We sell small household appliances and want a simple robot vacuum with a mop pad for people in small flats with hard floors. They want daily dust kept down with no app and no setting up.

1. Volume: 200,000 a year.
2. It takes up dust, hair and light crumbs over a strip at least 65 mm wide, and wipes a strip at least 170 mm wide with a cloth that comes off by hand for washing.
3. It works on tile, laminate and wood, clean or dusty, and frees itself from walls and furniture without help.
4. It is round, at most 260 mm across and 70 mm high, to pass under furniture.
5. Mass at most 600 g.
6. It runs at least 1 hour on a charge and travels at least 0.15 m/s with the battery half charged.
7. It charges within 4 hours from any 5 V, 0.5 A USB supply, through a micro-USB B plug whose grip measures up to 10.6 x 8.5 mm.
8. It survives a hand leaning on its top with 100 N.
9. It holds at least 120 ml of dust, about 30 g. The user empties it without tools, with a pull of at most 10 N, and it does not open by itself.
10. The user can change the battery with a small screwdriver and cannot connect it the wrong way round.
11. One control on top starts and stops everything. A jammed motor is switched off automatically.

We mould, press, machine and assemble in house. Our regular suppliers cover castings, sheet metal, springs, turned and headed parts, rubber, textiles, foam, circuit boards, motors and batteries.

The designer's answer:

**What the brief fixes**

The machine has to steer without being told where it is, on one small battery, in 70 mm of height. I take a disc 230 mm across and 62 mm high. It weighs an estimated 475 g, or 4.7 N, of which about 2.2 N rests on the front wheels. The load cases are:

- Open floor: about 0.15 N of drag.
- A wall: the body stops and the drive keeps running.
- A hand on top: 100 N at the centre, and at worst over the front axle.

**Choices that shape the layout**

| Question | Chosen | Alternative | Why it loses |
|---|---|---|---|
| Steering | one motor in a free-swivelling front turret | two driven wheels, bumper, controller | up to 0.3 A more: 1.2 Ah / 1.2 A = 1.0 h, no margin |
| Pick-up | suction slot alone | slot with a driven brush roller | a third motor, which shortens the running time again |
| Fan | above the dust drawer | beside it | the scroll is 75 mm across; 20 mm is free between drawer rail and battery bay |
| Dust exit | drawer to the side | bin lifted from the top | fan and air channel lie above it |
| Pad | hangs from hook patches | pressed to the floor | 1 N at friction 0.4 makes 0.55 N of drag; the turret holds its heading only to about 0.5 N on dust |

From the floor up: drawer to 33 mm, fan deck at 35, scroll to 47.3, air channel to 59.8, roof to 61.6. The fan motor is 15.1 mm thick across its flats and stands in the 20 mm gap.

**A turret that steers by slipping**

Both wheels are fast on one axle, 26 mm apart. Their grip holds the turret's heading while the body trails behind. A vertical shaft on the swivel axis drives the axle through a 12-tooth pinion and a 22-tooth crown gear. A pull F therefore tries to turn the turret with 9 x 12/22 = 4.9 N mm per newton. I estimate that the tyres resist this up to 1.1 N on clean tile and 0.5 N on dust. At a wall the pull rises past that, the tyres slip, and the turret turns until the disc is free.

Both tyres must keep their load, so the axle rocks 2 degrees either way under two blades of the carrier. The blades stand 1.6 mm off centre, which adds to the turning moment. The carrier's neck runs on two lands spanning 13 mm; 0.15 mm of play leaves 0.7 degrees of tilt.

**Torque against need**

Spur stages 12:30, 12:38 and 12:46 and the crown gear give 56:1. At 12,000 rpm an 18 mm wheel runs at 0.20 m/s.

| Axis | Needs | Has |
|---|---|---|
| Wheel axle | 0.15 N x 9 mm = 1.4 mN m | 0.7 x 30.3 x 0.75 x 22/12 = 29 mN m rated |
| Turret at a wall | 1.1 N x 4.9 mm = 5.4 mN m | 0.7 x 30.3 x 0.75 = 16 mN m rated |
| Fan | about 0.7 mN m at mid charge | 0.7 mN m rated |

The fan sets the limit. Impeller torque grows with about the fifth power of diameter, so 50 mm instead of 45 would need 0.7 x (50/45)^5 = 1.2 mN m.

**Air and dust**

Air enters a 75 x 15 mm mouth that narrows to 68.6 x 8.6 mm. An estimated 1.4 l/s gives 2.4 m/s there. A flap closes the throat when the fan stops. A loose silicone scraper behind the mouth follows the floor under its own weight. Air leaves through a filter under the drawer's lid, a foam seal, the channel under the roof, the fan and five rear slots.

A foam seal would drag along the whole lid, so the drawer runs in 1.3 mm low. Ramps lift it against the foam just before it is home, and a sprung detent helps to hold it.

**A hand on top**

The roof is 1.8 mm thick. As a clamped plate of 100 mm radius it would sink roughly 100 x 100² / (16π x 1,220) = 16 mm. It doesn't get that far: the air channel's wall passes under the centre and lands on the fan cover after squeezing 2 mm of foam. The front axle then sees about 50 N, 1.6 mm off the middle of a 26 mm span: 50 x 14.6 x 11.4 / 26 = 320 N mm, or about 410 MPa in a 2 mm pin. That calls for drawn C45. Right over the front axle, though, the hand puts all its 100 N there: 640 N mm, or about 820 MPa, and drawn C45 yields at roughly 600. The pin would stay bent, so it must become thicker or be of hardened steel.

Thicker walls would spend the mass limit. Shell and chassis plate at 3 mm add about 125 g, which uses up the whole 600 g.

**Pieces at 200,000 a year**

| Pieces | Material | Process and what it asks |
|---|---|---|
| Chassis, shell, drawer and lid, door, button, scraper clamp, fan housing and cover, gearbox base, motor clamp | ABS | injection moulded; mostly 1.5 mm walls, 0.6 to 1 degree of draft; slides only in shell and drawer |
| Carrier, cap, rocker, wheels, idlers, pinions, second gear, gearbox cover | acetal | injection moulded; they run, or carry shafts that run |
| First, output and crown gears | PA6 | injection moulded; every mesh pairs nylon with acetal |
| Flap, impeller | PP | injection moulded; light |
| Tyres | natural rubber | pressed, parted round the crown |
| Pad, filter; scraper; seals | felt; silicone; foam | die-cut flat |
| Axle; swivel shaft | C45; C10C | axle cut from drawn wire and chamfered; shaft cold headed, its collar upset |
| Board | FR4 | etched and reflowed; parts with legs are soldered afterwards |

Snap barbs are formed through windows, so the idlers' jaws and the turret need no slides.

**Bought parts and wiring**

I buy two equal 130-size motors, a protected 18650 pack of 1.2 Ah, a keyed XT30 pair, the latching switch, connectors, pins, screws and hook tape. The pack's protection board sits ahead of every wire. It also stops the charge when a thermistor on the cell reads above 45 °C, which makes the pack a little dearer. The charger's own thermistor reads only the air in the housing; with that alone, an overheated cell could go on charging and catch fire. Motor leads are 26 AWG and battery leads 22 AWG; those to the fan motor and the battery run round the drawer's closed end through two forks. No wire crosses a moving joint, and the shell carries none. One MOSFET switches both motors. A comparator latches it off if the current stays above 1.4 A; normal draw is 0.9 A and one stalled motor takes 1.9 A.

**Assembly and service**

Wheelset, gearbox and fan are built as units. The swivel shaft's top stands proud of its bearing in the gearbox cover, so it can rest on an anvil while the pinion is pressed on. Gearbox and fan are screwed into the chassis from above, then the board is fitted and plugged in with everything open. Eight screws from below close the shell. Battery, drawer and pad follow. To change the battery, the user peels off the pad and undoes one screw.

**Check against the brief**

| Need | Verdict |
|---|---|
| Volume | met by the processes chosen |
| Suction strip 65 mm | met, 75 |
| Pick-up of dust, hair, crumbs | to be tested; sand will stay |
| Wiped strip 170 mm | met by calculation, 171: the pad touches the floor over 195 in all, and each idler's window leaves a 12 mm gap, 195 - 2 x 12 = 171. Windows of 16 mm would give the idlers more room, but one pass would wipe only 163. About 2 mm is left on each side of an idler. The strip has only 1 mm in hand, so washed pads, put back by hand, must be tried: they have to touch the floor out to their ends and stay off the idlers |
| Frees itself | to be tested on real floors |
| 260 x 70 mm | met, 230 x 62 |
| 600 g | met by estimate, 475 |
| 1 h | met by calculation, 1.2: 1.2 Ah / 0.9 A, less a tenth in reserve |
| 0.15 m/s | met by calculation, 0.20 |
| Charge in 4 h | 1.2 / 0.5 = 2.4 h plus the final taper; to be tested. The port, 12 x 9.4 mm, takes the plug's grip |
| 100 N | missed over the front axle until its pin is stronger; elsewhere to be tested, above all the gap between fan cover and impeller |
| 120 ml | met, about 150 |
| Pull 10 N | about 7 by estimate, which also keeps it shut; to be tested |
| Battery change | met: one screw, keyed plug |
| One control | met |
| Jam cut-out | to be tested |

These weak spots are still open:

- On a full cell the fan asks about 0.87 mN m of a motor rated at 0.7. It needs a stronger motor or a smaller impeller.
- The pad clears the floor by 0.7 mm under its patches, so sills and rugs stop the machine. I have yet to ask the buyer whether that will do.
- The turret's bearings are greased plastic without seals. A life run on dusty, hairy floors has to show whether seals must be added.
- The crown gear can shift 0.3 mm towards its pinion, but its teeth have only 0.2 mm of clearance, so it can jam. The cap's rib behind the rocker must move more than 0.1 mm closer, and the teeth need more clearance as well, since a 2 degree lean of the axle brings the crown gear's upper edge another 0.18 mm nearer.

One more could hurt someone, so it must change before release:

- Safety at stairs is missed. There is no cliff sensor, so stairs must be blocked off; a machine that falls can hit or trip someone. It must stop by itself at any drop, whichever way it moves, and the stopping distance has to be tested. Still to be worked out are how many sensors that takes, where they sit, how they tell a drop from a dark or dusty floor, and how they switch the motors off. The model doesn't have this stop yet.

design.py (build123d, millimetres) builds the pieces and their assembly, and ends with product, the parts list, where each made piece names the folder of its shop programs. Its other words: bodies: what moves as one, the first standing still; joins: how the copies of a body hold; joints: a tree, each at 0 in the pose drawn; holds_by: the pair that keeps a setting, or hand, or load; loose: taken away before the rest moves; lifted: off the floor for this move; stops: copies that meet at the end of a range; couples: gears, screws, belts and cables; followers: pushed along until they touch; rolls: how it runs on the floor; cables: drawn only; order: each copy with the way it comes from, and how far; show: about six seconds of the product at work; comes_out: pulls right out; along: threaded on before the wire is fixed; pushed: stays until it is moved on; limbs: a latch, tab or flap that bends as part of its piece; yearly: how many are made in a year; spec: the ratings, loads, sizes and flows of such a product; turn: leaves its place by turning; drives: what moves each axis; tools: tool points with their payload. Part 1 of 2:

FILE: design.py
"""Round bump-and-go floor cleaner with a dust drawer and a mop pad. Forward is +y; the drawer pulls out to +x."""
from math import acos, atan2, cos, degrees, pi, radians, sin, sqrt, tan

from build123d import *


# Mouldings. Sizes that end in _Z are heights above the floor.
DRAFT, RIB_DRAFT = 1, 0.6
WALL, RIB = 1.5, 1.2
SCREW_D, SCREW_L, PILOT_D, CLEAR_D, BOSS_D = 2.3, 8, 1.8, 2.6, 4.6  # inner tapping screws
SHELL_SCREW_D, SHELL_PILOT_D, SHELL_CLEAR_D = 2, 1.6, 2.3
PIN_D, PRESS_D, PIN_SEAT_D, RUN_D = 2, 1.95, 2.1, 2.15  # shafts and pins; their bores on a knurl, as a socket and running

# Chassis
RADIUS, HEIGHT = 115, 62
TAB_W = 15
PLATE_R = 112.7
BASE_Z, PLATE_Z, RIM_Z = 4, 6, 16
TOWER_R, TOWER_COUNT = 100, 8
TOWER_BORE = 4.9
TOWER_D, TOWER_Z = 8, 42
TURRET_Y, WELL_D = 62.5, 37
IDLER_X, IDLER_Y, IDLER_D, IDLER_W, IDLER_RIBS = 70, -56.5, 18, 7.5, 48
POCKET_W, POCKET_L, POCKET_R, JAW_W, JAW_GAP, JAW_THROAT = 13, 22, 0.6, 5.8, 8.1, 1.5
JAW_Z, JAW_BARB_Z, JAW_SLIT, JAW_X = 6.5, 8.3, 1, 6.1  # the jaws are fingers 11 long: 0.25 of spread strains them 0.4%
IDLER_PIN_L = 12
AXLE_Z = IDLER_D / 2
SEAT_L, SEAT_W, SEAT_DEPTH = 21.5, 11.5, 0.2
PATCHES = [(0, -93, 0), (0, -36, 0), *[(s * x, y, s * a) for s in (-1, 1) for x, y, a in ((46, -33.5, 0), (92.5, -29.5, 0), (54.5, -82, 38))]]
PATCH_L, PATCH_W, PAD_R, PAD_EDGE_Y = 20, 10, 112.5, -24
PATCH_T, PAD_T = 2.5, 1  # under the patches the pad clears the floor by 0.7, so the wheels carry all the weight
PAD_BELLY_Y, PAD_BELLY_L, PAD_SLOPE, PAD_BEND_R = -56, 28, 4, 20  # between the rows of patches it hangs down and wipes, with 3 of air above it
PAD_Z = BASE_Z + SEAT_DEPTH - PATCH_T - PAD_T
PAD_BELLY_R = (PAD_BELLY_L / 2 * tan(radians(PAD_SLOPE)) - PAD_Z) / (1 / cos(radians(PAD_SLOPE)) - 1)
PAD_WINDOW_X, PAD_WINDOW_W, PAD_WINDOW_L = IDLER_X, 12, 24  # wider windows would leave less than 170 of wiped strip
CLIP_X, CLIP_YS = -80, (-20, 24)  # wire forks

# Shell
SHELL_WALL, NOTCH_W = 1.8, 52
SKIRT_Z, SHOULDER_R, CEILING_Z, PANEL_R, PANEL_Z = 4.5, 10, 59.8, 101, 61.6
FINGER_W, FINGER_Z, LINTEL_H = 26, 56, 5  # notch for a fingertip, 17 high above the drawer's front
VENT_COUNT, VENT_W, VENT_PITCH = 5, 3, 4.8

# Battery bay, for a protected 18650 pack and the keyed plug on its lead
DOOR_X, DOOR_Y, DOOR_L, DOOR_W, DOOR_GAP = 2.5, -56.5, 76, 21, 0.25
DOOR_SCREW_X, LATCH_W, LATCH_GAP, LATCH_END_X, NAIL_X = -44, 8, 4, -52, -31.5
LATCH_Z, LATCH_TAB_Z, LATCH_SEAT_Z, TONGUE_W = 13, 8.5, 7.1, 8
CELL_D, CELL_L, CELL_X, CELL_Z = 19, 68, 2.2, 15.1
BAY_L, BAY_W, BAY_Z, BAY_RIB_XS = 69.4, 19.8, 30.4, (-22, -3, 26)
CELL_PLUG_X, CELL_PLUG_Z, CELL_PLUG_W, CELL_PLUG_H, CELL_PLUG_PITCH = -3, 27.5, 10.2, 5.2, 5  # XT30
CELL_PLUG_L, CELL_PLUG_GRIP, CELL_PLUG_DEPTH, CELL_PLUG_CUP = 15.5, 5.5, 6, 3  # the mated pair
DOOR_X0, DOOR_X1, DOOR_TOP_Z = DOOR_X - DOOR_L / 2, DOOR_X + DOOR_L / 2, BASE_Z + WALL

# Drawer
DRAWER_X, DRAWER_W, DRAWER_R, DRAWER_GAP, JAMB_W, FRONT_R = -62, 44, 3.5, 0.3, 50, 114.5
RAIL_Z, RAIL_W, LID_W, FRONT_Z, FRONT_WALL = 30, 48.8, 47.2, 39, 2.6
# The drawer runs in 1.3 low, clear of its seal, and two pairs of ramps lift it against the seal from 14 to 6 before it is home.
RAIL_DROP, RAIL_RAMP, RAIL_DWELL, RAIL_CREST_X, RAIL_LEAD = 1.3, 8, 6, 103, 3.5
MOUTH_Y, MOUTH_L, MOUTH_W, MOUTH_TAPER = 9.5, 75, 15, 3.2
SCRAPER_L, SCRAPER_T = 87.5, 1.5
SCRAPER_EAR, SCRAPER_EAR_Z, CLAMP_Z = 2, 7.7, 12.5
SCRAPER_DROP, SCRAPER_RISE = 0.3, 1.5  # it floats in its slit, and lies on the floor with its own 0.02 N
CLAMP_SCREWS, CLAMP_REAR_Y = [(x, -6) for x in (-36, 0, 36)], -9.5
FLAP_Y, FLAP_Z, FLAP_TILT, FLAP_OPEN = 15.6, 8.6, 20, 35
FLAP_L, FLAP_W, FLAP_R, FLAP_TIP, FLAP_PIN_D, FLAP_LUG = 71, 12, 0.8, 1, 1.5, 3
HOOK_W, HOOK_Z, HOOK_X, LID_TONGUE_W, LID_TONGUE_L = 6, 20, -63.4, 20, 1.2  # the lid's catches
FILTER_X, FILTER_L, FILTER_W, FILTER_T, FILTER_DROP = 38, 100, 35, 0.5, 4  # the cloth hangs under a room in the lid, and 2,900 mm2 of it are open
DETENT_X, DETENT_Y, DETENT_L, DETENT_W, DETENT_DEPTH = -42, 12.5, 13, 11, 0.6
BOX_Z = RAIL_Z + WALL
LID_Z = BOX_Z + WALL
THROAT_L, THROAT_W = MOUTH_L - 2 * MOUTH_TAPER, MOUTH_W - 2 * MOUTH_TAPER
FLAP_LUG_X = FLAP_L / 2 + 0.3 + FLAP_LUG / 2

# Turret; its pieces have their origin where the axle crosses the swivel axis.
# Both wheels are fast on the axle, so their grip holds the turret's heading over the floor; the body swivels freely and trails
# behind it. The pull F turns the turret with 9 x 12/22 = 4.9 F (N mm), which the tyres resist up to a pull of 0.6 x their grip:
# 1.1 N on clean tile and 0.5 N on a dusty floor, against 0.15 N of drag. At a wall they slip, and the turret turns until it is free.
# The axle rocks, so that both tyres keep their share of the 2.2 N at any lean of the turret. The rocker's edge lies 1.6 off centre,
# which adds 1.6 F to the turning moment; the greased neck and its collar take back 1.2 F + 0.8.
CARRIER_D, CARRIER_W, CARRIER_NOTCH = 31.5, 17.5, 20
WHEEL_D, WHEEL_W, TRACK, WHEEL_HUB = 18, 4, 26, 0.4
WHEEL_RIM_D, WHEEL_RIDGE, TYRE_STRETCH = 14, 0.4, 0.2
WINDOW_Y, WINDOW_L, WINDOW_W = 8.4, 7, 3.6
CAP_DEPTH, BULGE_R, BULGE_X, BULGE_W = 5.5, 7.9, -4.9, 6.8
TURRET_WALL, CARRIER_H, THRUST_D, THRUST_H = 1.3, 9.6, 7.4, 0.4
NECK_D, NECK_TOP_D, NECK_H, NECK_LAND, NECK_PLAY = 5, 4.4, 23, 2.5, 0.15  # two lands that span 13 leave 0.7 degrees of tilt
ROCKER_X, ROCKER_W, ROCKER_T, ROCKER_TILT = (-2.6, 0.3), 12.4, 3, 2
EDGE_X, EDGE_Y, EDGE_L, EDGE_Z = -1.6, 5.3, 2.2, 1  # the carrier's two round-edged blades stand on the rocker
ARM_W, ARM_Y, BARB = 6, 8.9, 0.6  # the carrier's snap arms
AXLE_L = TRACK + WHEEL_W + 2 * WHEEL_HUB

# Gears: 30/12 x 38/12 x 46/12 x 22/12 = 56:1, which gives 0.2 m/s at 12,000 rpm
MODULE, PRESSURE_ANGLE, SHIFT, BACKLASH = 0.5, 20, 0.3, 0.04
PINION_TEETH, FIRST_TEETH, SECOND_TEETH, OUTPUT_TEETH, CROWN_TEETH = 12, 30, 38, 46, 22
PINION_H, PINION_FACE, GEAR_H, GEAR_HUB, FIRST_PIN_L, SECOND_PIN_L = 4, 6, 2.4, 0.3, 10, 20
CROWN_R, CROWN_TIP_X, CROWN_ROOT_X, CROWN_BACK_X, CROWN_HUB_X = 6.7, -2.75, -3.8, -5, (-7.2, -2.7)
CROWN_SECTIONS = [(5.4, 0.5, 1.1), (6.6, 0.26, 1.76)]  # radius, tooth's width at tip and root
SECOND_X = -MODULE * (PINION_TEETH + OUTPUT_TEETH) / 2
FIRST_X = SECOND_X - MODULE * (PINION_TEETH + SECOND_TEETH) / 2
MOTOR_X = FIRST_X - MODULE * (PINION_TEETH + FIRST_TEETH) / 2
RATIO = FIRST_TEETH * SECOND_TEETH * OUTPUT_TEETH / PINION_TEETH**3  # from the motor to the swivel shaft

# Gearbox; x and y from the swivel axis
GEARBOX_R, GEARBOX_X, GEARBOX_W = 21, -50, 36
GEARBOX_Z, GEAR_Z, GEAR_COVER_Z = 20.5, 22.4, 29
FIRST_PIN_Z, SECOND_PIN_Z, PIN_END_PLAY, PIN_LEAD = 20.1, 19.7, 0.8, 0.4  # the gear pins' sockets take the length tolerance of ISO 2338
GEARBOX_EARS, EAR_T = [(25.5, 0), (-28, 22.5), (-28, -22.5)], 2.4
GEAR_COVER_SCREWS = [(0, 18), (15.6, -9)]
SLEEVE_TOP_Z, DRUM_R, DRUM_W, DRUM_Z = 33.1, 12.5, 9, 37  # the neck's sleeve, and the cover's room for the last gears
MOTOR_SCREWS = [(MOTOR_X, 12.5), (MOTOR_X, -12.5)]
MOTOR_CLAMP_W, MOTOR_CLAMP_L = 10, 32
SHAFT_Z, SHAFT_L, COLLAR_D, COLLAR_H = 13, 27.5, 3.2, 0.8
MOTOR_Z = GEAR_COVER_Z + WALL
SLEEVE_Z, OUTPUT_Z = AXLE_Z + CARRIER_H + THRUST_H, SLEEVE_TOP_Z + 0.1

# Brushed motor of size 130
MOTOR_D, MOTOR_FLATS, MOTOR_L, MOTOR_CAP = 20.1, 15.1, 25, 5
MOTOR_BOSS_D, MOTOR_BOSS_H, MOTOR_SHAFT_L, MOTOR_TAB_X, MOTOR_TAB_H = 6.15, 1.7, 9.4, 6.6, 3
MOTOR_BOSS_HOLE = 6.3

# Fan
FAN_Y, DECK_Z, SCROLL_Z = -34.5, 35, 47.3
DECK_X0, DECK_X1, DECK_W = -58, 88, 72
DECK_LEGS = [(-40, 31), (76, 31), (-52, -31), (58, -31)]
LEG_Z, LEG_BORE = 14, 5
FAN_SCREWS = [(-46.5, -40), (22.5, -66.5), (37, 28.5), (78, -31.5)]
VOLUTE_OUT, VOLUTE_MID, VOLUTE_IN, DUCT_W, DUCT_ANGLE, DUCT_END_R = 41, 34, 30, 22, 22.5, 112
SCROLL_WALL, RISER_X, RISER_L, RISER_W, SEAL_L, SEAL_W = 1.6, 60, 40, 28, 53, 43
IMPELLER_D, IMPELLER_Z, IMPELLER_HUB, BLADES, BLADE_T = 45, 37.8, 6.2, 14, 1.4
BLADE_LINE = [(13.5, 0), (18, -15), (21.7, -31)]  # radius and angle: curved back, it turns anticlockwise
INLET_R, DOME_R, DOME_H = 14.5, 20, 3
CHANNEL_R, FAN_COVER_R, GASKET_W, FOAM_T, FOAM_FITTED = 29.5, 32.5, 5, 3, 2
DECK_TOP_Z, FAN_COVER_Z = DECK_Z + WALL, SCROLL_Z + WALL

# Board; x and y from the button
BUTTON_Y, BUTTON_D, BUTTON_Z, BUTTON_TRAVEL, BUTTON_PLAY, BUTTON_GRIP = 84, 16, 56.2, 2.5, 0.5, 1.4
BOARD_Z, BOARD_T, BOARD_HOLE_D = 46, 1.6, 2.7
BOARD_OUTLINE = [(-25, -15), (25, -15), (25, 19), (12, 27), (-12, 27), (-25, 19)]
BOARD_SCREWS, BOARD_RESTS, BOARD_PEG_D, BOARD_PEG_HOLE_D = [(-14.5, -11), (14.5, -11)], [(-14, 17), (14, 17)], 1.3, 1.6  # on the gearbox, and on the chassis
LAMPS, LAMP_PITCH, LAMP_SPACER = [(-7, 12), (7, 12)], 2.54, 9
SOCKETS, SOCKET_PITCH, SOCKET_H, SOCKET_Y, PLUG_Y = [(-5, -8.6), (5, -8.6)], 2, 4.8, (-6.25, 1.35), (-8.25, -1.75)  # JST PH, side entry
CELL_PADS, CELL_PAD_HOLE_D = [(-22, 2.6), (-22, -2)], 1.15  # plus and minus of the battery's lead
USB_Y, USB_W, USB_H, USB_L, USB_OPENING = 24.3, 7.5, 2.5, 5, (12, 9.4)  # micro-USB B, whose plug has a grip of up to 10.6 x 8.5
SWITCH_W, SWITCH_H, SWITCH_OUT, SWITCH_STEM, SWITCH_PINS = 8.5, 8.2, 12.5, 3.3, (2.5, 5)
BOARD_TOP_Z = BOARD_Z + BOARD_T

UP = (Align.CENTER, Align.CENTER, Align.MIN)
DOWN = (Align.CENTER, Align.CENTER, Align.MAX)
AHEAD = (Align.CENTER, Align.MIN, Align.CENTER)
CUT, KEEP = Mode.SUBTRACT, Mode.INTERSECT


def level(z):
    return Plane.XY.offset(z)


def lean(height, angle=DRAFT):
    """How far a drafted wall leans over that height."""
    return height * tan(radians(angle))


def polar(r, angle):
    return r * cos(radians(angle)), r * sin(radians(angle))


def drafted(height, angle=RIB_DRAFT, mode=Mode.ADD, sketch=None):
    """Extrudes the last sketch up or down; its walls lean in by the draft angle."""
    solids = []
    for solid in extrude(sketch, amount=height, dir=(0, 0, 1), mode=Mode.PRIVATE).solids():
        box = solid.bounding_box()
        start = Plane((0, 0, box.min.Z if height > 0 else box.max.Z), z_dir=(0, 0, height))
        solids.append(solid.draft([f for f in solid.faces() if abs(f.normal_at().Z) < 0.01], start, angle))
    return add(solids, mode=mode)


def span(x0, x1, width, radius=0, y=0, mode=Mode.ADD):
    """A rectangle from x0 to x1, centred on y."""
    shape = RectangleRounded(x1 - x0, width, radius, mode=Mode.PRIVATE) if radius else Rectangle(x1 - x0, width, mode=Mode.PRIVATE)
    add(Pos((x0 + x1) / 2, y) * shape, mode=mode)


def screw_bosses(places, root_z, face_z, floor_z, d=BOSS_D, pilot=PILOT_D):
    """Bosses from root_z to face_z, each with a pilot hole to floor_z and a lead-in."""
    way = 1 if face_z > root_z else -1
    with BuildSketch(level(root_z)) as roots, Locations(*places):
        Circle(d / 2 + lean(abs(face_z - root_z), RIB_DRAFT))
    drafted(face_z - root_z, sketch=roots.sketch)
    with BuildPart(mode=Mode.PRIVATE) as hole:
        depth, mouth = abs(face_z - floor_z), pilot / 2 + 0.02
        Cone(mouth - lean(depth, RIB_DRAFT), mouth, depth, align=DOWN)
        Cone(mouth - 0.1, mouth + 0.3, 0.4, align=DOWN)
    add([Location((x, y, face_z), (90 - 90 * way, 0, 0)) * hole.part for x, y in places], mode=CUT)


def bore(d, z0, z1, lead=0.25):
    """A hole on the z axis with a lead-in at each end."""
    with BuildSketch(Plane.XZ) as half:
        Polygon((0, z0), (d / 2 + lead, z0), (d / 2, z0 + lead), (d / 2, z1 - lead), (d / 2 + lead, z1), (0, z1), align=None)
    revolve(half.sketch.faces(), Axis.Z, mode=CUT)


def shifted(places, dy):
    return [(x, y + dy) for x, y in places]


TOWERS = [polar(TOWER_R, (k + 0.5) * 360 / TOWER_COUNT) for k in range(TOWER_COUNT)]
PATCH_PLACES = [Location((x, y), a) for x, y, a in PATCHES]
IDLERS = [(-IDLER_X, IDLER_Y), (IDLER_X, IDLER_Y)]


# ---------------------------------------------------------------- chassis and shell
def drawer_way():
    """The room between the chassis's two rails."""
    play = DRAWER_GAP + lean(RAIL_Z - BASE_Z)
    with BuildPart() as way:
        with BuildSketch(level(RAIL_Z)):
            span(DRAWER_X - play, RADIUS + 15, DRAWER_W + 2 * play, DRAWER_R + play)
        drafted(BASE_Z - RAIL_Z, DRAFT)
    return way.part


def idler_pocket(grow):
    """The pocket over an idler, or with a wall's thickness the hump round it."""
    with BuildPart() as pocket:
        with BuildSketch(level(BASE_Z)):
            Rectangle(POCKET_W + 2 * grow, POCKET_L + 2 * grow)
        drafted(AXLE_Z + POCKET_L / 2 + grow - BASE_Z)
        fillet(pocket.edges().filter_by(Axis.X).group_by(Axis.Z)[-1], POCKET_L / 2 - 1 + grow)
        fillet([e for e in pocket.edges() if e.center().Z > BASE_Z + 1 and e.bounding_box().size.X < 1], POCKET_R + grow)
    return pocket.part


def idler_jaws():
    """At each side of the pocket, a block with a seat for the pin above a narrower throat."""
    height = AXLE_Z + POCKET_L / 2 - JAW_Z
    with BuildPart() as jaws:
        with BuildSketch(Plane.YZ) as side:
            with Locations((0, JAW_Z)):
                Trapezoid(JAW_W + 2 * lean(height, 2), height, 92, align=(Align.CENTER, Align.MIN))
                fillet(side.vertices().group_by(Axis.Y)[0], 0.8)
                Trapezoid(JAW_THROAT + 1.1, 1.3, 65, align=(Align.CENTER, Align.MIN), mode=CUT)
                Rectangle(JAW_THROAT, AXLE_Z - JAW_Z, align=(Align.CENTER, Align.MIN), mode=CUT)
            with Locations((0, AXLE_Z)):
                Circle(PIN_D / 2, mode=CUT)
        extrude(amount=POCKET_W / 2 + 0.5, both=True)
        with BuildSketch(level(JAW_Z)):
            Rectangle(JAW_GAP, POCKET_L)
        drafted(POCKET_L, mode=CUT)
    return jaws.part


def idler_windows():
    """Openings from above that leave a rigid post over the pin, and set a finger free on either side of it."""
    top = AXLE_Z + POCKET_L / 2 + WALL + 0.5
    post, flare = JAW_THROAT / 2 - 0.05 - lean(top - JAW_BARB_Z, RIB_DRAFT), 2 * lean(top - JAW_BARB_Z, RIB_DRAFT)
    with BuildPart() as windows:
        with BuildSketch(level(top)):
            with Locations((JAW_GAP / 2 - 0.3, post)):
                Rectangle(5.5, JAW_SLIT + flare, align=Align.MIN)
        drafted(JAW_BARB_Z - top)
        with BuildSketch(level(top)):
            with Locations((JAW_X - flare / 2, post)):
                Rectangle(4, JAW_W / 2 + 1.4, align=Align.MIN)
        drafted(PLATE_Z - top)
        mirror(about=Plane.XZ)
        mirror(about=Plane.YZ)
    return windows.part


def bay_window():
    """The way of the battery's lead out of the bay; its socket passes through."""
    with BuildPart() as window:
        with BuildSketch(level(BAY_Z + WALL + 0.5)):
            span(CELL_X - BAY_L / 2 - WALL - 1, CELL_X - BAY_L / 2 + 2, CELL_PLUG_W + 1.2, y=DOOR_Y)
        drafted(CELL_Z + CELL_D / 2 - BAY_Z - WALL - 0.5)
    return window.part


def make_chassis():
    latch_x = DOOR_X0 - LATCH_GAP - RIB
    with BuildPart() as chassis:
        # plate with an upstanding, ribbed rim
        with BuildSketch(level(BASE_Z)):
            Circle(PLATE_R)
        drafted(RIM_Z - BASE_Z, DRAFT)
        with BuildSketch(level(RIM_Z)):
            Circle(PLATE_R - WALL - 0.2)
        drafted(PLATE_Z - RIM_Z, DRAFT, CUT)
        with BuildSketch(level(PLATE_Z)):
            with PolarLocations(PLATE_R - 4, TOWER_COUNT - 1, 360 / TOWER_COUNT, 360 - 360 / TOWER_COUNT):
                Rectangle(6, RIB)
        drafted(RIM_Z - PLATE_Z - 2)
        # tabs that clock the shell
        with BuildSketch(level(BASE_Z)):
            Rectangle(TAB_W, 3 * RADIUS)
            Circle(RADIUS, mode=KEEP)
        extrude(amount=PLATE_Z - BASE_Z)
        # the drawer's rails, which end in two jambs
        with BuildSketch(level(BASE_Z)):
            span(DRAWER_X - (JAMB_W - DRAWER_W) / 2, RADIUS + 15, JAMB_W, DRAWER_R + 3)
            Circle(RADIUS, mode=KEEP)
        drafted(RAIL_Z - BASE_Z, DRAFT)
        with BuildSketch(Plane.XZ):  # a crest at the closed end, and a lead-in at the open one
            x, low = DRAWER_X + RAIL_DWELL, RAIL_Z - RAIL_DROP
            Polygon((x, RAIL_Z), (x + RAIL_RAMP, low), (RAIL_CREST_X, low), (RADIUS - 1, low - RAIL_LEAD), (RADIUS, RAIL_Z), align=None)
        extrude(amount=JAMB_W / 2, both=True, mode=CUT)
        with BuildSketch(level(PLATE_Z)):  # end stops
            for y in (-14, 14):
                span(HOOK_X - 5, HOOK_X + lean(BOX_Z - PLATE_Z - 1, RIB_DRAFT), RIB + 0.4, y=y)
        drafted(BOX_Z - PLATE_Z)
        add(drawer_way(), mode=CUT)
        with BuildSketch(level(RAIL_Z)):  # room for the lid's hook
            span(DRAWER_X - 5, DRAWER_X + 5, HOOK_W + 8)
        drafted(HOOK_Z - 4 - RAIL_Z, DRAFT, CUT)
        # screw towers
        with BuildSketch(level(PLATE_Z)):
            with Locations(*TOWERS):
                Circle(TOWER_D / 2)
        drafted(TOWER_Z - PLATE_Z)
        with BuildSketch(level(PLATE_Z)):
            with PolarLocations(TOWER_R + 2, TOWER_COUNT, 180 / TOWER_COUNT):
                Rectangle(20, RIB)
        drafted(RIM_Z - PLATE_Z - 1)
        with BuildSketch(level(BASE_Z)):
            with Locations(*TOWERS):
                Circle(TOWER_BORE / 2)
        drafted(TOWER_Z - WALL - BASE_Z, mode=CUT)
        with Locations(*[(x, y, TOWER_Z) for x, y in TOWERS]):
            Cylinder(SHELL_CLEAR_D / 2, WALL, align=DOWN, mode=CUT)
        # turret opening, with a ring that centres the gearbox
        with Locations((0, TURRET_Y, PLATE_Z)):
            Cylinder(GEARBOX_R + 0.7, 2, align=UP)
            Cone(GEARBOX_R - 0.6, GEARBOX_R - 0.3, 2, align=UP, mode=CUT)
            Cylinder(WELL_D / 2, PLATE_Z - BASE_Z, align=DOWN, mode=CUT)
        screw_bosses(shifted(GEARBOX_EARS, TURRET_Y), PLATE_Z, GEARBOX_Z, PLATE_Z)
        screw_bosses(DECK_LEGS, PLATE_Z, LEG_Z, PLATE_Z)
        # two pillars, whose pegs hold the board's front
        with BuildSketch(level(PLATE_Z)):
            with Locations(*shifted(BOARD_RESTS, BUTTON_Y)):
                Rectangle(RIB + 0.6, 10)
                Rectangle(6, RIB + 0.6)
        drafted(BOARD_Z - PLATE_Z, 0.5)
        with Locations(*[(x, y, BOARD_Z) for x, y in shifted(BOARD_RESTS, BUTTON_Y)]):
            Cone(BOARD_PEG_D / 2, BOARD_PEG_D / 2 - 0.15, BOARD_T - 0.1, align=UP)
        # idler humps
        with Locations(*IDLERS):
            add(idler_pocket(WALL))
            add(idler_pocket(0), mode=CUT)
            add(idler_jaws())
            add(idler_windows(), mode=CUT)
        # battery bay and the housing of the door's latch
        with BuildSketch(level(PLATE_Z)):
            span(LATCH_END_X - 1, DOOR_X0, LATCH_W + 6, 4.5, DOOR_Y)
        drafted(LATCH_TAB_Z + WALL - PLATE_Z)
        with BuildSketch(level(PLATE_Z)):
            span(latch_x - 0.4 - WALL, DOOR_X0 + 2, LATCH_W + 5, y=DOOR_Y)
        drafted(LATCH_Z + 0.6 + WALL - PLATE_Z)
        with BuildSketch(level(PLATE_Z)):
            span(DOOR_X0 - WALL, DOOR_X1 + WALL, DOOR_W + 2 * WALL, 2.5, DOOR_Y)
        extrude(amount=1)
        with BuildSketch(level(PLATE_Z)):
            span(CELL_X - BAY_L / 2 - WALL, CELL_X + BAY_L / 2 + WALL, BAY_W + 2 * WALL, WALL, DOOR_Y)
        drafted(BAY_Z + WALL - PLATE_Z)
        with BuildSketch(level(LATCH_TAB_Z)):
            with Locations((DOOR_SCREW_X, DOOR_Y)):
                Circle(BOSS_D / 2 + 0.2)
        drafted(SCREW_L + 0.5)
        with BuildSketch(level(BASE_Z)):
            span(DOOR_X0 - DOOR_GAP, DOOR_X1 + DOOR_GAP, DOOR_W + 2 * DOOR_GAP, WALL + DOOR_GAP, DOOR_Y)
        extrude(amount=WALL, mode=CUT)
        with BuildSketch(level(DOOR_TOP_Z)):
            span(CELL_X - BAY_L / 2, CELL_X + BAY_L / 2, BAY_W, y=DOOR_Y)
        drafted(BAY_Z - DOOR_TOP_Z, mode=CUT)
        with BuildPart():  # ribs that seat the pack, and make a nest for its plug above it
            with BuildSketch(level(BAY_Z)):
                for xs, gap in ((BAY_RIB_XS, CELL_PLUG_W + 0.4), ([CELL_PLUG_X + s * (CELL_PLUG_L + RIB + 0.4) / 2 for s in (-1, 1)], CELL_PLUG_W - 2)):
                    with Locations(*[(x, DOOR_Y) for x in xs]), GridLocations(0, (BAY_W + 1 + gap) / 2, 1, 2):
                        Rectangle(RIB, (BAY_W + 1 - gap) / 2)
            drafted(CELL_Z + 5 - BAY_Z)
            with Locations((CELL_X, DOOR_Y, CELL_Z)):
                Cylinder(CELL_D / 2 + 0.15, BAY_L, rotation=(0, 90, 0), mode=CUT)
        add(bay_window(), mode=CUT)
        with BuildSketch(level(BASE_Z)):
            span(LATCH_END_X, DOOR_X0 + 8, LATCH_W + 3, 4, DOOR_Y)
            span(DOOR_X0, DOOR_X0 + 9, DOOR_W, y=DOOR_Y, mode=CUT)
        drafted(LATCH_TAB_Z - BASE_Z, 12, CUT)
        with BuildSketch(level(BASE_Z)):
            span(latch_x - 0.4, DOOR_X0 + RIB + 0.3, LATCH_W + 2, y=DOOR_Y)
        drafted(LATCH_Z + 0.6 - BASE_Z, mode=CUT)
        with Locations((DOOR_SCREW_X, DOOR_Y, LATCH_TAB_Z)):
            Cylinder(PILOT_D / 2, SCREW_L - 0.7, align=UP, mode=CUT)
        with Locations((DOOR_X1 + DOOR_GAP, DOOR_Y, PLATE_Z)):  # window for the door's tongue
            Box(2, TONGUE_W + 0.6, 3, align=(Align.MIN, Align.CENTER, Align.MIN), mode=CUT)
            Box(4.2, TONGUE_W + 0.6, 3.6, align=(Align.MAX, Align.CENTER, Align.CENTER), mode=CUT)
        # cradle of the fan motor
        with BuildSketch(level(PLATE_Z)):
            with Locations((0, FAN_Y)), GridLocations(7, 15.8, 2, 2):
                Rectangle(RIB + 0.2, 7.2)
        drafted(14)
        with BuildSketch(level(PLATE_Z + 14)):
            with Locations((0, FAN_Y)):
                Rectangle(MOTOR_D, MOTOR_FLATS + 0.5)
        drafted(DECK_Z - MOTOR_L - PLATE_Z - 14, mode=CUT)
        # wire forks
        with BuildSketch(level(PLATE_Z)):
            with Locations(*[(CLIP_X, y) for y in CLIP_YS]), GridLocations(5.6, 0, 2, 1):
                RectangleRounded(1.6, 4, 0.5)
        drafted(8)
        # seats of the hook patches
        with BuildSketch(level(BASE_Z)):
            with Locations(*PATCH_PLACES):
                Rectangle(SEAT_L, SEAT_W)
        extrude(amount=SEAT_DEPTH, mode=CUT)
    return chassis.part


def shell_notches():
    """What is cut from the skirt's edge: the drawer's doorway with its finger notch, and the two tabs' places."""
    with BuildPart() as notches:
        with BuildSketch(Plane.YZ.offset(RADIUS - 12)):
            with Locations((0, SKIRT_Z)):
                Trapezoid(NOTCH_W, FRONT_Z + DRAWER_GAP - SKIRT_Z, 90 - DRAFT, align=(Align.CENTER, Align.MIN))
            with Locations((0, FRONT_Z)):
                Trapezoid(FINGER_W, FINGER_Z - FRONT_Z, 80, align=(Align.CENTER, Align.MIN))
        extrude(amount=16)
        fillet(notches.edges().filter_by(Axis.X).group_by(Axis.Z)[-1], 8)
        with Locations((0, RADIUS, SKIRT_Z), (0, -RADIUS, SKIRT_Z)):
            Box(TAB_W + 0.4, 8, PLATE_Z + 0.1 - SKIRT_Z, align=UP)
    return notches.part


def shell_ports():
    """The charging port in front and the exhaust slots behind."""
    with BuildPart() as ports:
        with BuildSketch(Plane.XZ.offset(4 - RADIUS)):
            with Locations((0, BOARD_TOP_Z + USB_H / 2)):
                RectangleRounded(*USB_OPENING, 2)
        extrude(amount=-8)
        with BuildSketch(Plane.XZ.offset(RADIUS - 4)):
            with Locations((0, (DECK_TOP_Z + SCROLL_Z) / 2)), GridLocations(VENT_PITCH, 0, VENT_COUNT, 1):
                SlotOverall(SCROLL_Z - DECK_TOP_Z, VENT_W, rotation=90)
        extrude(amount=8)
    return ports.part


def channel(radius):
    """The outline that holds the riser and the fan's inlet."""
    with BuildSketch() as outline:
        SlotCenterPoint((RISER_X / 2, FAN_Y / 2), (RISER_X, 0), 2 * radius)
    return outline.sketch


def shell_room():
    with BuildPart() as room:
        with BuildSketch(level(SKIRT_Z)):
            Circle(RADIUS - SHELL_WALL)
        drafted(CEILING_Z - SKIRT_Z, DRAFT)
        fillet(room.edges().sort_by(Axis.Z)[-1], SHOULDER_R - SHELL_WALL)
    return room.part


def make_shell():
    with BuildPart() as shell:
        with BuildSketch(level(SKIRT_Z)):
            Circle(RADIUS)
        drafted(HEIGHT - SKIRT_Z, DRAFT)
        fillet(shell.edges().sort_by(Axis.Z)[-1], SHOULDER_R)
        with Locations((0, 0, HEIGHT)):
            Cone(PANEL_R - 1, PANEL_R, HEIGHT - PANEL_Z, align=DOWN, mode=CUT)
        add(shell_room(), mode=CUT)
        screw_bosses(TOWERS, CEILING_Z, TOWER_Z, CEILING_Z - 0.5, BOSS_D - 0.4, SHELL_PILOT_D)
        with BuildPart():  # a rib ties the shoulder together over the finger notch
            with BuildSketch(level(CEILING_Z + 0.2)):
                with Locations((PANEL_R, 0)):
                    Rectangle(RIB + 0.2, RADIUS)
            drafted(-LINTEL_H)
            add(Pos(0, 0, 0.4) * shell_room(), mode=KEEP)
        # wall of the air channel from the riser to the fan
        with BuildSketch(level(CEILING_Z)):
            add(channel(CHANNEL_R + RIB / 2))
            add(channel(CHANNEL_R - RIB / 2), mode=CUT)
        drafted(FAN_COVER_Z + FOAM_FITTED - CEILING_Z)
        # ribs that keep the board's front on its pillars; holes with lead-ins for the button and the lamps
        with BuildSketch(level(CEILING_Z)):
            with Locations(*shifted(BOARD_RESTS, BUTTON_Y)):
                RectangleRounded(RIB + 0.1, 4, 0.4)
        drafted(BOARD_TOP_Z + 0.2 - CEILING_Z)
        guide_z, guide_r = BUTTON_Z + RIB + BUTTON_PLAY, BUTTON_D / 2 + BUTTON_PLAY
        with Locations((0, BUTTON_Y, guide_z)):
            Cylinder(guide_r + WALL, CEILING_Z - guide_z, align=UP)
            Cone(guide_r, guide_r - 0.07, HEIGHT - guide_z, align=UP, mode=CUT)
            Cone(guide_r + 0.4, guide_r - 0.1, 0.8, align=UP, mode=CUT)
        with Locations(*[(x, y, CEILING_Z) for x, y in shifted(LAMPS, BUTTON_Y)]):
            Cylinder(1.8, HEIGHT - CEILING_Z, align=UP, mode=CUT)
            Cone(2.4, 1.7, 0.8, align=UP, mode=CUT)
        add(shell_notches(), mode=CUT)
        add(shell_ports(), mode=CUT)
    return shell.part


def make_button():
    stem_top = BOARD_TOP_Z + SWITCH_OUT - BUTTON_Z
    with BuildPart() as button:
        with BuildSketch():
            Circle(BUTTON_D / 2)
        drafted(HEIGHT - BUTTON_Z, DRAFT)
        fillet(button.edges().sort_by(Axis.Z)[-1], 0.8)
        Cylinder(BUTTON_D / 2 + RIB, RIB, align=UP)
        with BuildSketch():
            Circle(BUTTON_D / 2 - WALL)
        drafted(stem_top, DRAFT, CUT)
        with Locations((0, 0, stem_top)):  # square socket, tight on the switch's stem
            Box(SWITCH_STEM + 2 * RIB, SWITCH_STEM + 2 * RIB, BUTTON_GRIP, align=DOWN)
            Box(SWITCH_STEM - 0.06, SWITCH_STEM - 0.06, BUTTON_GRIP, align=DOWN, mode=CUT)
    return button.part


def latch_gap():
    with BuildPart() as gap:
        with BuildSketch(level(BASE_Z + 1)):
            span(DOOR_X0 - LATCH_GAP, DOOR_X0, LATCH_W + 2)
        drafted(LATCH_Z - RIB - BASE_Z - 1)
        fillet(gap.edges().filter_by(Axis.Y).group_by(Axis.Z)[-1], LATCH_GAP / 2 - 0.3)
    return gap.part


def make_battery_door():
    u_x, u_r = DOOR_X0 - LATCH_GAP / 2, LATCH_GAP / 2 + RIB
    with BuildPart() as door:
        with BuildSketch(level(BASE_Z)):
            span(DOOR_X0, DOOR_X1, DOOR_W, WALL)
            span(NAIL_X - 0.6, NAIL_X + 0.6, 10, mode=CUT)
        extrude(amount=WALL)
        with BuildPart() as loop:  # U-shaped latch that carries the screw's tab
            with BuildSketch(level(BASE_Z + 1)):
                span(u_x - u_r, u_x + u_r, LATCH_W)
            drafted(LATCH_Z - BASE_Z - 1)
            fillet(loop.edges().filter_by(Axis.Y).group_by(Axis.Z)[-1], u_r - 0.3)
            add(latch_gap(), mode=CUT)
        with BuildSketch(level(BASE_Z + 1)):
            with Locations((DOOR_SCREW_X, 0)):
                Circle(LATCH_W / 2 - 0.2)
            span(DOOR_SCREW_X, u_x - u_r + 0.5, LATCH_W - 0.4)
        drafted(LATCH_TAB_Z - BASE_Z - 1)
        with Locations((DOOR_SCREW_X, 0, LATCH_SEAT_Z)):
            Cylinder(SCREW_D + 0.1, 3, align=DOWN, mode=CUT)
            Cylinder(CLEAR_D / 2, 3, align=UP, mode=CUT)
        with BuildSketch(Plane.XZ):  # tongue
            with Locations((DOOR_X1, PLATE_Z)):
                Polygon((-1.6, -0.6), (0, -0.6), (0, 0.1), (1.4, 0.1), (2, 0.5), (2, 1.3), (-1.6, 1.3), align=None)
        extrude(amount=TONGUE_W / 2, both=True)
    return door.part


def make_idler():
    r, h = IDLER_D / 2, IDLER_W / 2
    with BuildPart() as idler:
        with BuildSketch(Plane.XZ):  # hub, web and rim
            Polygon((0, 0), (r, 0), (r, 0.35), (r - 0.1, h - 0.45), (r - 0.5, h), (r - 1.7, h), (r - 1.8, 0.8), (2.4, 0.8), (2.3, h), (0, h), align=None)
            mirror(about=Plane.XZ)
        revolve(axis=Axis.Z)
        with BuildSketch(level(0.35), level(-h)):  # tread
            with PolarLocations(r, IDLER_RIBS):
                Rectangle(0.5, 0.5, rotation=45)
        extrude(amount=h - 0.35, mode=CUT)
        bore(RUN_D + 0.05, -h, h)
    return idler.part


def pad_outline():
    with BuildSketch() as outline:
        Circle(PAD_R)
        split(bisect_by=Plane.XZ.offset(-PAD_EDGE_Y), keep=Keep.TOP)
        with Locations((-PAD_WINDOW_X, IDLER_Y), (PAD_WINDOW_X, IDLER_Y)):
            Rectangle(PAD_WINDOW_W, PAD_WINDOW_L, mode=CUT)
        fillet(outline.vertices().filter_by(lambda v: v.Y > -PAD_R + 5), 0.8)
    return outline.sketch


def make_mop_pad():
    z, half = PAD_Z + PAD_T / 2, PAD_BELLY_L / 2
    with BuildPart() as pad:
        with BuildSketch(Plane.YZ):
            with BuildLine():
                FilletPolyline((0, z), (PAD_BELLY_Y + half, z), (PAD_BELLY_Y, z - lean(half, PAD_SLOPE)), (PAD_BELLY_Y - half, z), (-RADIUS, z),
                               radius=[PAD_BEND_R, PAD_BELLY_R, PAD_BEND_R])
            trace(line_width=PAD_T)
        extrude(amount=RADIUS, both=True)
        extrude(pad_outline(), BASE_Z, both=True, mode=KEEP)
    return pad.part


def make_hook_patch():
    with BuildPart() as patch:
        Box(PATCH_L, PATCH_W, PATCH_T, align=DOWN)
    return patch.part


# ---------------------------------------------------------------- drawer
def drawer_envelope():
    """The cone that the drawer's front follows, just inside the shell's."""
    with BuildPart() as envelope:
        with BuildSketch(level(BASE_Z)):
            Circle(FRONT_R)
        drafted(FRONT_Z - BASE_Z, DRAFT)
    return envelope.part


def drawer_front_room():
    """What lies behind the part of the front that stands above the box."""
    with BuildPart() as room:
        with BuildSketch(level(FRONT_Z)):
            Circle(RADIUS - FRONT_WALL + lean(FRONT_Z - BOX_Z, RIB_DRAFT))
        drafted(BOX_Z - FRONT_Z)
    return room.part


def drawer_funnel():
    with BuildPart() as funnel:
        with BuildSketch(level(BASE_Z)):
            with Locations((0, MOUTH_Y)):
                Rectangle(MOUTH_L, MOUTH_W)
        drafted(MOUTH_TAPER, 45)
    return funnel.part


def make_drawer():
    flare = lean(BOX_Z - BASE_Z)
    with BuildPart() as drawer:
        with BuildSketch(level(BOX_Z)):
            span(DRAWER_X - flare, RADIUS + 15, DRAWER_W + 2 * flare, DRAWER_R + flare)
        drafted(BASE_Z - BOX_Z, DRAFT)
        add(drawer_envelope(), mode=KEEP)
        fillet([e for e in drawer.edges() if e.center().X > RADIUS - 10 and e.bounding_box().size.Z > 10 and abs(e.center().Y) > 10], 1.5)
        # flanges that ride on the rails, and the front that a finger pulls
        with BuildPart():
            with BuildSketch(level(RAIL_Z)):
                span(HOOK_X, RADIUS + 15, RAIL_W, DRAWER_R + 1)
            extrude(amount=WALL)
            with BuildSketch(Plane.XZ):  # runners that climb the rails' crests
                x, low = RAIL_CREST_X - RAIL_DWELL, RAIL_Z - RAIL_DROP
                Polygon((x - RAIL_RAMP, RAIL_Z), (x, low), (RADIUS, low), (RADIUS, RAIL_Z), align=None)
            extrude(amount=RAIL_W / 2, both=True)
            with BuildSketch(level(BOX_Z)):
                span(RADIUS - 10, RADIUS + 15, RAIL_W)
            drafted(FRONT_Z - BOX_Z)
            add(drawer_front_room(), mode=CUT)
            add(drawer_envelope(), mode=KEEP)
        with BuildSketch(level(RAIL_Z)):  # lug for the lid's hook
            span(HOOK_X, DRAWER_X + 1, HOOK_W)
        drafted(HOOK_Z - RAIL_Z)
        with BuildSketch(level(BOX_Z)):
            span(DRAWER_X - flare + WALL, RADIUS + 15, DRAWER_W + 2 * (flare - WALL), DRAWER_R - 1)
            Circle(RADIUS - FRONT_WALL, mode=KEEP)
        drafted(BASE_Z + WALL - BOX_Z, DRAFT - 0.2, CUT)
        with Locations((RADIUS, 0, BOX_Z)):  # slot for the lid's tongue
            Box(10, LID_TONGUE_W + 0.6, WALL + 0.15, align=UP, mode=CUT)
        # suction mouth, with a sloping seat for the flap
        with BuildPart():
            with BuildSketch(level(BASE_Z + WALL)):
                with Locations((0, MOUTH_Y)):
                    Rectangle(THROAT_L + 2 * WALL + 0.2, THROAT_W + 2 * WALL + 0.2)
            drafted(CLAMP_Z - BASE_Z)
            split(bisect_by=Plane(Pos(0, FLAP_Y, FLAP_Z) * Rot(-FLAP_TILT, 0, 0)).offset(-FLAP_R), keep=Keep.BOTTOM)
        with BuildSketch(level(BASE_Z + WALL)):
            with Locations((0, MOUTH_Y)):
                Rectangle(MOUTH_L + 1.2, MOUTH_W + 1.2)
        drafted(2, 45)
        with BuildSketch(level(BASE_Z + WALL)):  # holder of the scraper, and the flap's lugs
            Rectangle(SCRAPER_L + 2 * SCRAPER_EAR + 3.6, SCRAPER_T + 3)
            with Locations((-FLAP_LUG_X, FLAP_Y), (FLAP_LUG_X, FLAP_Y)):
                Rectangle(FLAP_LUG + 0.1, 4.8)
        drafted(CLAMP_Z - BASE_Z - WALL)
        with BuildSketch(Plane.YZ.offset(-FLAP_LUG_X), Plane.YZ.offset(FLAP_LUG_X)):
            with Locations((FLAP_Y, FLAP_Z + 0.1)):
                Circle(FLAP_PIN_D / 2 + 0.15)
                Trapezoid(FLAP_PIN_D + 0.3, 5, 90 + DRAFT, align=(Align.CENTER, Align.MIN))
        extrude(amount=FLAP_LUG / 2 + 0.3, both=True, mode=CUT)
        screw_bosses(CLAMP_SCREWS, BASE_Z + WALL, CLAMP_Z, BASE_Z + WALL - 0.1)
        add(drawer_funnel(), mode=CUT)
        with BuildSketch(level(BASE_Z + MOUTH_TAPER + 6)):
            with Locations((0, MOUTH_Y)):
                Rectangle(THROAT_L + 2 * lean(6, RIB_DRAFT), THROAT_W + 2 * lean(6, RIB_DRAFT))
        drafted(-6, mode=CUT)
        with BuildSketch(level(CLAMP_Z)):  # the scraper's slit
            Rectangle(SCRAPER_L + 0.6, SCRAPER_T + 0.45)
        drafted(BASE_Z - CLAMP_Z, mode=CUT)
        with BuildSketch(level(CLAMP_Z)):  # room for its ears
            Rectangle(SCRAPER_L + 2 * SCRAPER_EAR + 0.6, SCRAPER_T + 0.45)
        drafted(SCRAPER_EAR_Z - CLAMP_Z, mode=CUT)
    return drawer.part


def hook_window():
    """The opening over the barb of the lid's hook, through which the mould forms it."""
    with BuildPart() as window:
        with BuildSketch(level(LID_Z)):
            span(HOOK_X - 0.3, DRAWER_X - 0.4, HOOK_W + 0.6)
        drafted(HOOK_Z - 0.1 - LID_Z)
    return window.part


def make_drawer_lid():
    inside = DRAWER_W / 2 + lean(BOX_Z - BASE_Z) - WALL - 0.2
    edge_r = RADIUS - FRONT_WALL - 0.2
    with BuildPart() as lid:
        with BuildSketch(level(BOX_Z)):
            span(HOOK_X + 0.1, RADIUS + 15, LID_W, DRAWER_R)
            Circle(edge_r, mode=KEEP)
            span(HOOK_X - 1.8, DRAWER_X, HOOK_W + 6)
        extrude(amount=WALL)
        with BuildSketch(Plane.XZ):  # tongue, which is tucked into the drawer's front
            with Locations((edge_r, BOX_Z)):
                Polygon((-2, 0), (-0.2, 0), (LID_TONGUE_L, 0.5), (LID_TONGUE_L, WALL), (-2, WALL), align=None)
        extrude(amount=LID_TONGUE_W / 2, both=True)
        with BuildSketch(level(BOX_Z)):  # lip
            span(-inside + DRAWER_W / 2 + DRAWER_X, RADIUS + 15, 2 * inside, DRAWER_R - 1)
            Circle(edge_r - 0.3, mode=KEEP)
            offset(amount=-RIB, mode=CUT)
        drafted(-2.5, 2)
        # hook
        with BuildSketch(level(BOX_Z)):
            span(HOOK_X - 1.7, HOOK_X + 0.8, HOOK_W)
        drafted(HOOK_Z - 2 - BOX_Z)
        chamfer(lid.edges().group_by(Axis.Z)[0].sort_by(Axis.X)[-1], 1.1)
        add(hook_window(), mode=CUT)
        # chamfers that lead the lid under the foam seal and the detent
        with BuildSketch(Plane.XZ.offset(HOOK_W / 2 + 3), Plane.XZ.offset(-LID_W / 2)):
            with Locations((HOOK_X, LID_Z)):
                Polygon((0, 0), (0, -1.1), (1.1, 0), align=None)
        extrude(amount=LID_W / 2 - HOOK_W / 2 - 3, mode=CUT)
        chamfer(lid.edges().filter_by(Axis.Y).group_by(Axis.X)[0].sort_by(Axis.Z)[-1], 1)
        # the filter's frame and middle rib; the air gathers above the cloth, and leaves by four windows
        with BuildSketch(level(BOX_Z)):
            with Locations((FILTER_X, 0)):
                RectangleRounded(FILTER_L, FILTER_W, 3)
                with GridLocations(0, (FILTER_W + RIB) / 2 - WALL, 1, 2):
                    RectangleRounded(FILTER_L - 2 * WALL, (FILTER_W - RIB) / 2 - WALL, 1.5, mode=CUT)
        drafted(-FILTER_DROP)
        with BuildSketch(level(BOX_Z)):
            with Locations((RISER_X, 0)), GridLocations(RISER_L / 2 + 0.8, RISER_W / 2 + 0.8, 2, 2):
                RectangleRounded(RISER_L / 2 - 0.8, RISER_W / 2 - 0.8, 1.5)
        extrude(amount=WALL, mode=CUT)
        with BuildSketch(Plane.XZ.offset(-DETENT_Y)):  # the detent's notch
            with Locations((DETENT_X, LID_Z)):
                Polygon((-1.1, 0), (-0.4, -DETENT_DEPTH), (0.4, -DETENT_DEPTH), (1.1, 0), align=None)
        extrude(amount=DETENT_W / 2 + 0.5, both=True, mode=CUT)
    return lid.part


def make_filter():
    """Thin cloth, sealed all round to the lid's frame; it is brushed or rinsed with the lid."""
    with BuildPart() as cloth:
        with BuildSketch():
            RectangleRounded(FILTER_L, FILTER_W, 3)
        extrude(amount=FILTER_T)
    return cloth.part


def make_flap():
    """Origin on the hinge; the blade lies toward -y."""
    with BuildPart() as flap:
        with BuildSketch(Plane.YZ):
            Circle(FLAP_R)
            Polygon((0, FLAP_R), (-FLAP_W, FLAP_TIP - FLAP_R), (-FLAP_W, -FLAP_R), (0, -FLAP_R), align=None)
        extrude(amount=FLAP_L / 2, both=True)
        Cylinder(FLAP_PIN_D / 2, FLAP_L + 2 * FLAP_LUG, rotation=(0, 90, 0))
    return flap.part


def flap_stop_y():
    """Where the open flap's back meets the clamp's front bar."""
    back = radians(FLAP_TILT + FLAP_OPEN) - atan2(2 * FLAP_R - FLAP_TIP, FLAP_W)
    open_ = radians(FLAP_TILT + FLAP_OPEN)
    return FLAP_Y + FLAP_R * sin(open_) - (CLAMP_Z - FLAP_Z - FLAP_R * cos(open_)) / tan(back)


def make_scraper_clamp():
    rear = CLAMP_REAR_Y
    with BuildPart() as clamp:
        with BuildSketch(level(CLAMP_Z)):
            with Locations((0, rear)):
                RectangleRounded(SCRAPER_L + 2 * SCRAPER_EAR + 3, 2.2 - rear, 2, align=(Align.CENTER, Align.MIN))
                RectangleRounded(2 * FLAP_LUG_X + 5, FLAP_Y + 3 - rear, 2, align=(Align.CENTER, Align.MIN))
            with Locations((0, 2.2)):
                RectangleRounded(FLAP_L + 0.8, flap_stop_y() - 2.2, 0.1, align=(Align.CENTER, Align.MIN), mode=CUT)
            with Locations(*CLAMP_SCREWS):
                Circle(CLEAR_D / 2, mode=CUT)
        extrude(amount=WALL)
        with Locations((-FLAP_LUG_X, FLAP_Y, CLAMP_Z), (FLAP_LUG_X, FLAP_Y, CLAMP_Z)):  # pegs that shut the flap's bearings
            Box(FLAP_LUG - 0.4, FLAP_PIN_D, CLAMP_Z - FLAP_Z - FLAP_PIN_D / 2 - 0.2, align=DOWN)
    return clamp.part


def make_scraper():
    """Its two ears keep it in the slit; the clamp is its upper stop."""
    top = CLAMP_Z - SCRAPER_RISE
    with BuildPart() as scraper:
        with BuildSketch():
            with Locations((0, top)):
                Rectangle(SCRAPER_L, top, align=(Align.CENTER, Align.MAX))
                Rectangle(SCRAPER_L + 2 * SCRAPER_EAR, top - SCRAPER_EAR_Z - SCRAPER_DROP, align=(Align.CENTER, Align.MAX))
        extrude(amount=SCRAPER_T)
    return scraper.part


# ---------------------------------------------------------------- turret
def turret_outline():
    with BuildSketch() as outline:
        Circle(CARRIER_D / 2)
        with GridLocations(CARRIER_W + CARRIER_D, 0, 2, 1):
            Rectangle(CARRIER_D, CARRIER_NOTCH, mode=CUT)
        fillet([v for v in outline.vertices() if CARRIER_W / 2 + 1 < abs(v.X) < CARRIER_D / 2 - 1], 0.6)
    return outline.sketch

def turret_room(play=0):
    with BuildSketch() as room:
        Circle(CARRIER_D / 2 - TURRET_WALL - play)
        Rectangle(CARRIER_W - 2 * (TURRET_WALL + play), CARRIER_D, mode=KEEP)
    return room.sketch


def arm_windows():
    """The openings over the barbs of the carrier's two snap arms."""
    with BuildPart() as windows:
        with BuildSketch(level(CARRIER_H)):
            with GridLocations(0, 2 * (ARM_Y + 1.1), 1, 2):
                Rectangle(ARM_W + 0.6, 2.5)
        drafted(TURRET_WALL - CAP_DEPTH - 0.05 - CARRIER_H)
    return windows.part


def axle_slot():
    """The walls guide the axle fore and aft, and the slots' ends stop its rocking."""
    with BuildPart() as slot:
        with BuildSketch(Plane.YZ):
            SlotOverall(PIN_D + 2 * lean(CARRIER_W / 2 - EDGE_X, ROCKER_TILT), RUN_D, rotation=90)
        extrude(amount=CARRIER_W / 2 + 1, both=True)
    return slot.part


def make_carrier():
    ceiling = CARRIER_H - TURRET_WALL
    with BuildPart() as carrier:
        drafted(CARRIER_H, sketch=turret_outline())
        drafted(ceiling, mode=CUT, sketch=turret_room())
        with BuildSketch(Plane.XZ):  # thrust collar, and the neck with a land at each end
            foot, low, top = CARRIER_H + THRUST_H, NECK_D / 2, NECK_TOP_D / 2
            Polygon((0, CARRIER_H), (THRUST_D / 2, CARRIER_H), (THRUST_D / 2, foot), (low, foot), (low, foot + NECK_LAND), (top + 0.1, foot + NECK_LAND + 0.5),
                    (top, NECK_H - NECK_LAND), (top, NECK_H - 0.3), (top - 0.3, NECK_H), (0, NECK_H), align=None)
        revolve(axis=Axis.Z)
        with BuildPart() as blades:  # they put the weight on the rocker
            with BuildSketch(level(ceiling)):
                with Locations((EDGE_X, 0)), GridLocations(0, 2 * EDGE_Y, 1, 2):
                    Rectangle(RIB + 2 * lean(ceiling - EDGE_Z, RIB_DRAFT), EDGE_L)
            drafted(EDGE_Z - ceiling)
            fillet(blades.edges().filter_by(Axis.Y).group_by(Axis.Z)[0], RIB / 2 - 0.05)
        bore(RUN_D, ceiling, NECK_H)
        with BuildSketch(level(ceiling)):  # snap arms
            with GridLocations(0, 2 * (ARM_Y + (BARB + 0.1 - RIB) / 2), 1, 2):
                Rectangle(ARM_W, RIB + BARB + 0.35)
        drafted(0.05 - CAP_DEPTH - ceiling)
        chamfer([e for e in carrier.edges().group_by(Axis.Z)[0] if abs(e.center().Y) > ARM_Y + BARB / 2], 0.7)
        add(arm_windows(), mode=CUT)
        add(axle_slot(), mode=CUT)
    return carrier.part


def make_turret_cap():
    floor = TURRET_WALL - CAP_DEPTH
    with BuildPart() as cap:
        drafted(-CAP_DEPTH, sketch=turret_outline())
        with BuildPart() as bulge:  # over the crown gear
            with Locations((BULGE_X, 0, 0)):
                Cylinder(BULGE_R, BULGE_W, rotation=(0, 90, 0))
            fillet(bulge.edges().filter_by(GeomType.CIRCLE), 1.8)
            split(bisect_by=level(floor), keep=Keep.BOTTOM)
        drafted(floor, mode=CUT, sketch=turret_room())
        with BuildPart(mode=CUT) as hollow:
            with Locations(((CROWN_TIP_X + CROWN_BACK_X) / 2 - 0.25, 0, 0)):
                Cylinder(BULGE_R - 0.9, CROWN_TIP_X - CROWN_BACK_X + 1.5, rotation=(0, 90, 0))
            fillet(hollow.edges().filter_by(GeomType.CIRCLE), 0.6)
            split(bisect_by=level(floor), keep=Keep.BOTTOM)
        with BuildPart():  # lips that centre it in the carrier
            with BuildSketch(level(floor)):
                add(turret_room(-0.3))
            extrude(amount=-floor)
            with BuildSketch():
                add(turret_room(0.1))
            drafted(1.5, 5)
            with BuildSketch(level(1.5)):
                Circle(CARRIER_D / 2 - TURRET_WALL - RIB)
            drafted(floor - 1.5, mode=CUT)
        with BuildSketch(level(floor)):  # rib behind the rocker, which keeps the crown gear off the pinion
            span(ROCKER_X[1] + 0.2, ROCKER_X[1] + 0.2 + RIB, 6)
        drafted(-floor)
        with Locations((0, 0, floor)), GridLocations(0, 2 * (ARM_Y + 0.1 + RIB), 1, 2):  # bars that the barbs catch under
            Box(WINDOW_L + 2.4, 2 * RIB, TURRET_WALL, align=UP)
        with Locations((0, 0, floor)), GridLocations(0, 2 * WINDOW_Y, 1, 2):
            Box(WINDOW_L, WINDOW_W, TURRET_WALL, align=DOWN, mode=CUT)
        add(axle_slot(), mode=CUT)
    return cap.part


def make_rocker():
    """The axle's bearing, with two wings for the carrier's blades. Its axis is z, which lies along the axle's x."""
    with BuildPart() as rocker:
        with BuildSketch(level(ROCKER_X[1])):
            Circle(2.2)
        extrude(amount=ROCKER_X[0] - ROCKER_X[1])
        with BuildSketch(level(ROCKER_X[1])):
            with Locations((ROCKER_T / 2 - EDGE_Z, 0)):
                RectangleRounded(ROCKER_T, ROCKER_W, 0.3)
        extrude(amount=ROCKER_X[0] + 0.3 - ROCKER_X[1])
        bore(RUN_D, *ROCKER_X, 0.15)
    return rocker.part


def make_drive_wheel():
    """Alike on both faces. A ridge keeps the tyre on."""
    r, h, hub = WHEEL_RIM_D / 2, WHEEL_W / 2, WHEEL_W / 2 + WHEEL_HUB
    with BuildPart() as wheel:
        with BuildSketch(Plane.XZ):
            Polygon((0, 0), (r + WHEEL_RIDGE, 0), (r + WHEEL_RIDGE, 0.25), (r, 0.5), (r, h), (r - 1.2, h), (r - 1.3, 0.6), (2.1, 0.6), (2, hub), (0, hub), align=None)
            mirror(about=Plane.XZ)
        revolve(axis=Axis.Z)
        bore(PRESS_D, -hub, hub, 0.2)
    return wheel.part


def make_tyre():
    r, h = WHEEL_RIM_D / 2 - TYRE_STRETCH, WHEEL_W / 2
    with BuildPart() as tyre:
        with BuildSketch(Plane.XZ):
            with BuildLine():
                Polyline((r + 0.8, -h + 0.1), (r, -h + 0.1), (r, -0.55), (r + WHEEL_RIDGE, -0.3), (r + WHEEL_RIDGE, 0.3), (r, 0.55), (r, h - 0.1), (r + 0.8, h - 0.1))
                ThreePointArc((r + 0.8, h - 0.1), (WHEEL_D / 2, 0), (r + 0.8, -h + 0.1))
            make_face()
        revolve(axis=Axis.Z)
    return tyre.part


def plain_pin(length, end=0.2):
    with BuildPart() as pin:
        Cylinder(PIN_D / 2, length, align=UP)
        chamfer(pin.edges().filter_by(GeomType.CIRCLE), end)
    return pin.part


def make_axle():
    """The wheels are pressed on flush with its ends."""
    return plain_pin(AXLE_L, 0.3)


def make_swivel_shaft():
    """The output gear is pressed down to the collar, and the pinion on flush with the lower end."""
    with BuildPart() as shaft:
        add(plain_pin(SHAFT_L, 0.3))
        with Locations((0, 0, OUTPUT_Z - SHAFT_Z)):
            Cylinder(COLLAR_D / 2, COLLAR_H, align=DOWN)
        chamfer(shaft.edges().filter_by(GeomType.CIRCLE).group_by(SortBy.RADIUS)[-1], 0.15)
    return shaft.part


# ---------------------------------------------------------------- gears
def spur(teeth, turn=0):
    """Involute teeth, one of them on +x before the turn. Pinions are shifted out and topped, wheels are shifted in."""
    shift, addendum = (SHIFT, 0.9) if teeth == PINION_TEETH else (-SHIFT, 1)
    pitch, alpha = MODULE * teeth / 2, radians(PRESSURE_ANGLE)
    base, tip, root = pitch * cos(alpha), pitch + MODULE * (addendum + shift), pitch + MODULE * (shift - 1.25)
    low = max(base, root)

    def half(r):
        roll = acos(base / r)
        return degrees((MODULE * (pi / 2 + 2 * shift * tan(alpha)) - BACKLASH) / (2 * pitch) + tan(alpha) - alpha - tan(roll) + roll)

    with BuildLine() as tooth:
        for s in (-1, 1):
            ThreePointArc(*[polar(r, s * half(r)) for r in (low, (low + tip) / 2, tip)])
            if root < low:
                Line(polar(root, s * half(low)), polar(low, s * half(low)))
        Line(polar(tip, -half(tip)), polar(tip, half(tip)))
        Line(polar(root, half(low)), polar(root, 360 / teeth - half(low)))
    return Face(Wire([edge.rotate(Axis.Z, turn + 360 * k / teeth) for k in range(teeth) for edge in tooth.edges()]))


HALF_TOOTH = 180 / PINION_TEETH
FIRST_H, SECOND_H = GEAR_COVER_Z - 0.3 - GEAR_Z, DRUM_Z - 0.3 - GEAR_Z


def make_pinion():
    with BuildPart() as pinion:
        extrude(spur(PINION_TEETH, HALF_TOOTH), PINION_H, dir=(0, 0, 1))
        bore(PRESS_D, 0, PINION_H)
    return pinion.part


def compound_gear(teeth, height):
    """A wheel with a pinion on top, free on its pin. A tall one has a plain collar under its pinion."""
    collar = height - PINION_FACE - GEAR_HUB - GEAR_H
    with BuildPart() as gear:
        Cylinder(2, GEAR_HUB, align=UP)
        extrude(Pos(0, 0, GEAR_HUB) * spur(teeth), GEAR_H, dir=(0, 0, 1))
        extrude(Pos(0, 0, GEAR_HUB + GEAR_H) * spur(PINION_TEETH, HALF_TOOTH), height - GEAR_HUB - GEAR_H, dir=(0, 0, 1))
        if collar > 0:
            with Locations((0, 0, GEAR_HUB + GEAR_H)):
                Cone(3.7 + lean(collar), 3.7, collar, align=UP)
        with Locations((0, 0, GEAR_HUB)):  # the web is thinner than the rim
            Cylinder(MODULE * teeth / 2 - 2.2, 1, align=UP, mode=CUT)
            Cylinder(2, 1, align=UP)
        bore(RUN_D, 0, height)
    return gear.part


def make_first_gear():
    return compound_gear(FIRST_TEETH, FIRST_H)


def make_second_gear():
    return compound_gear(SECOND_TEETH, SECOND_H)
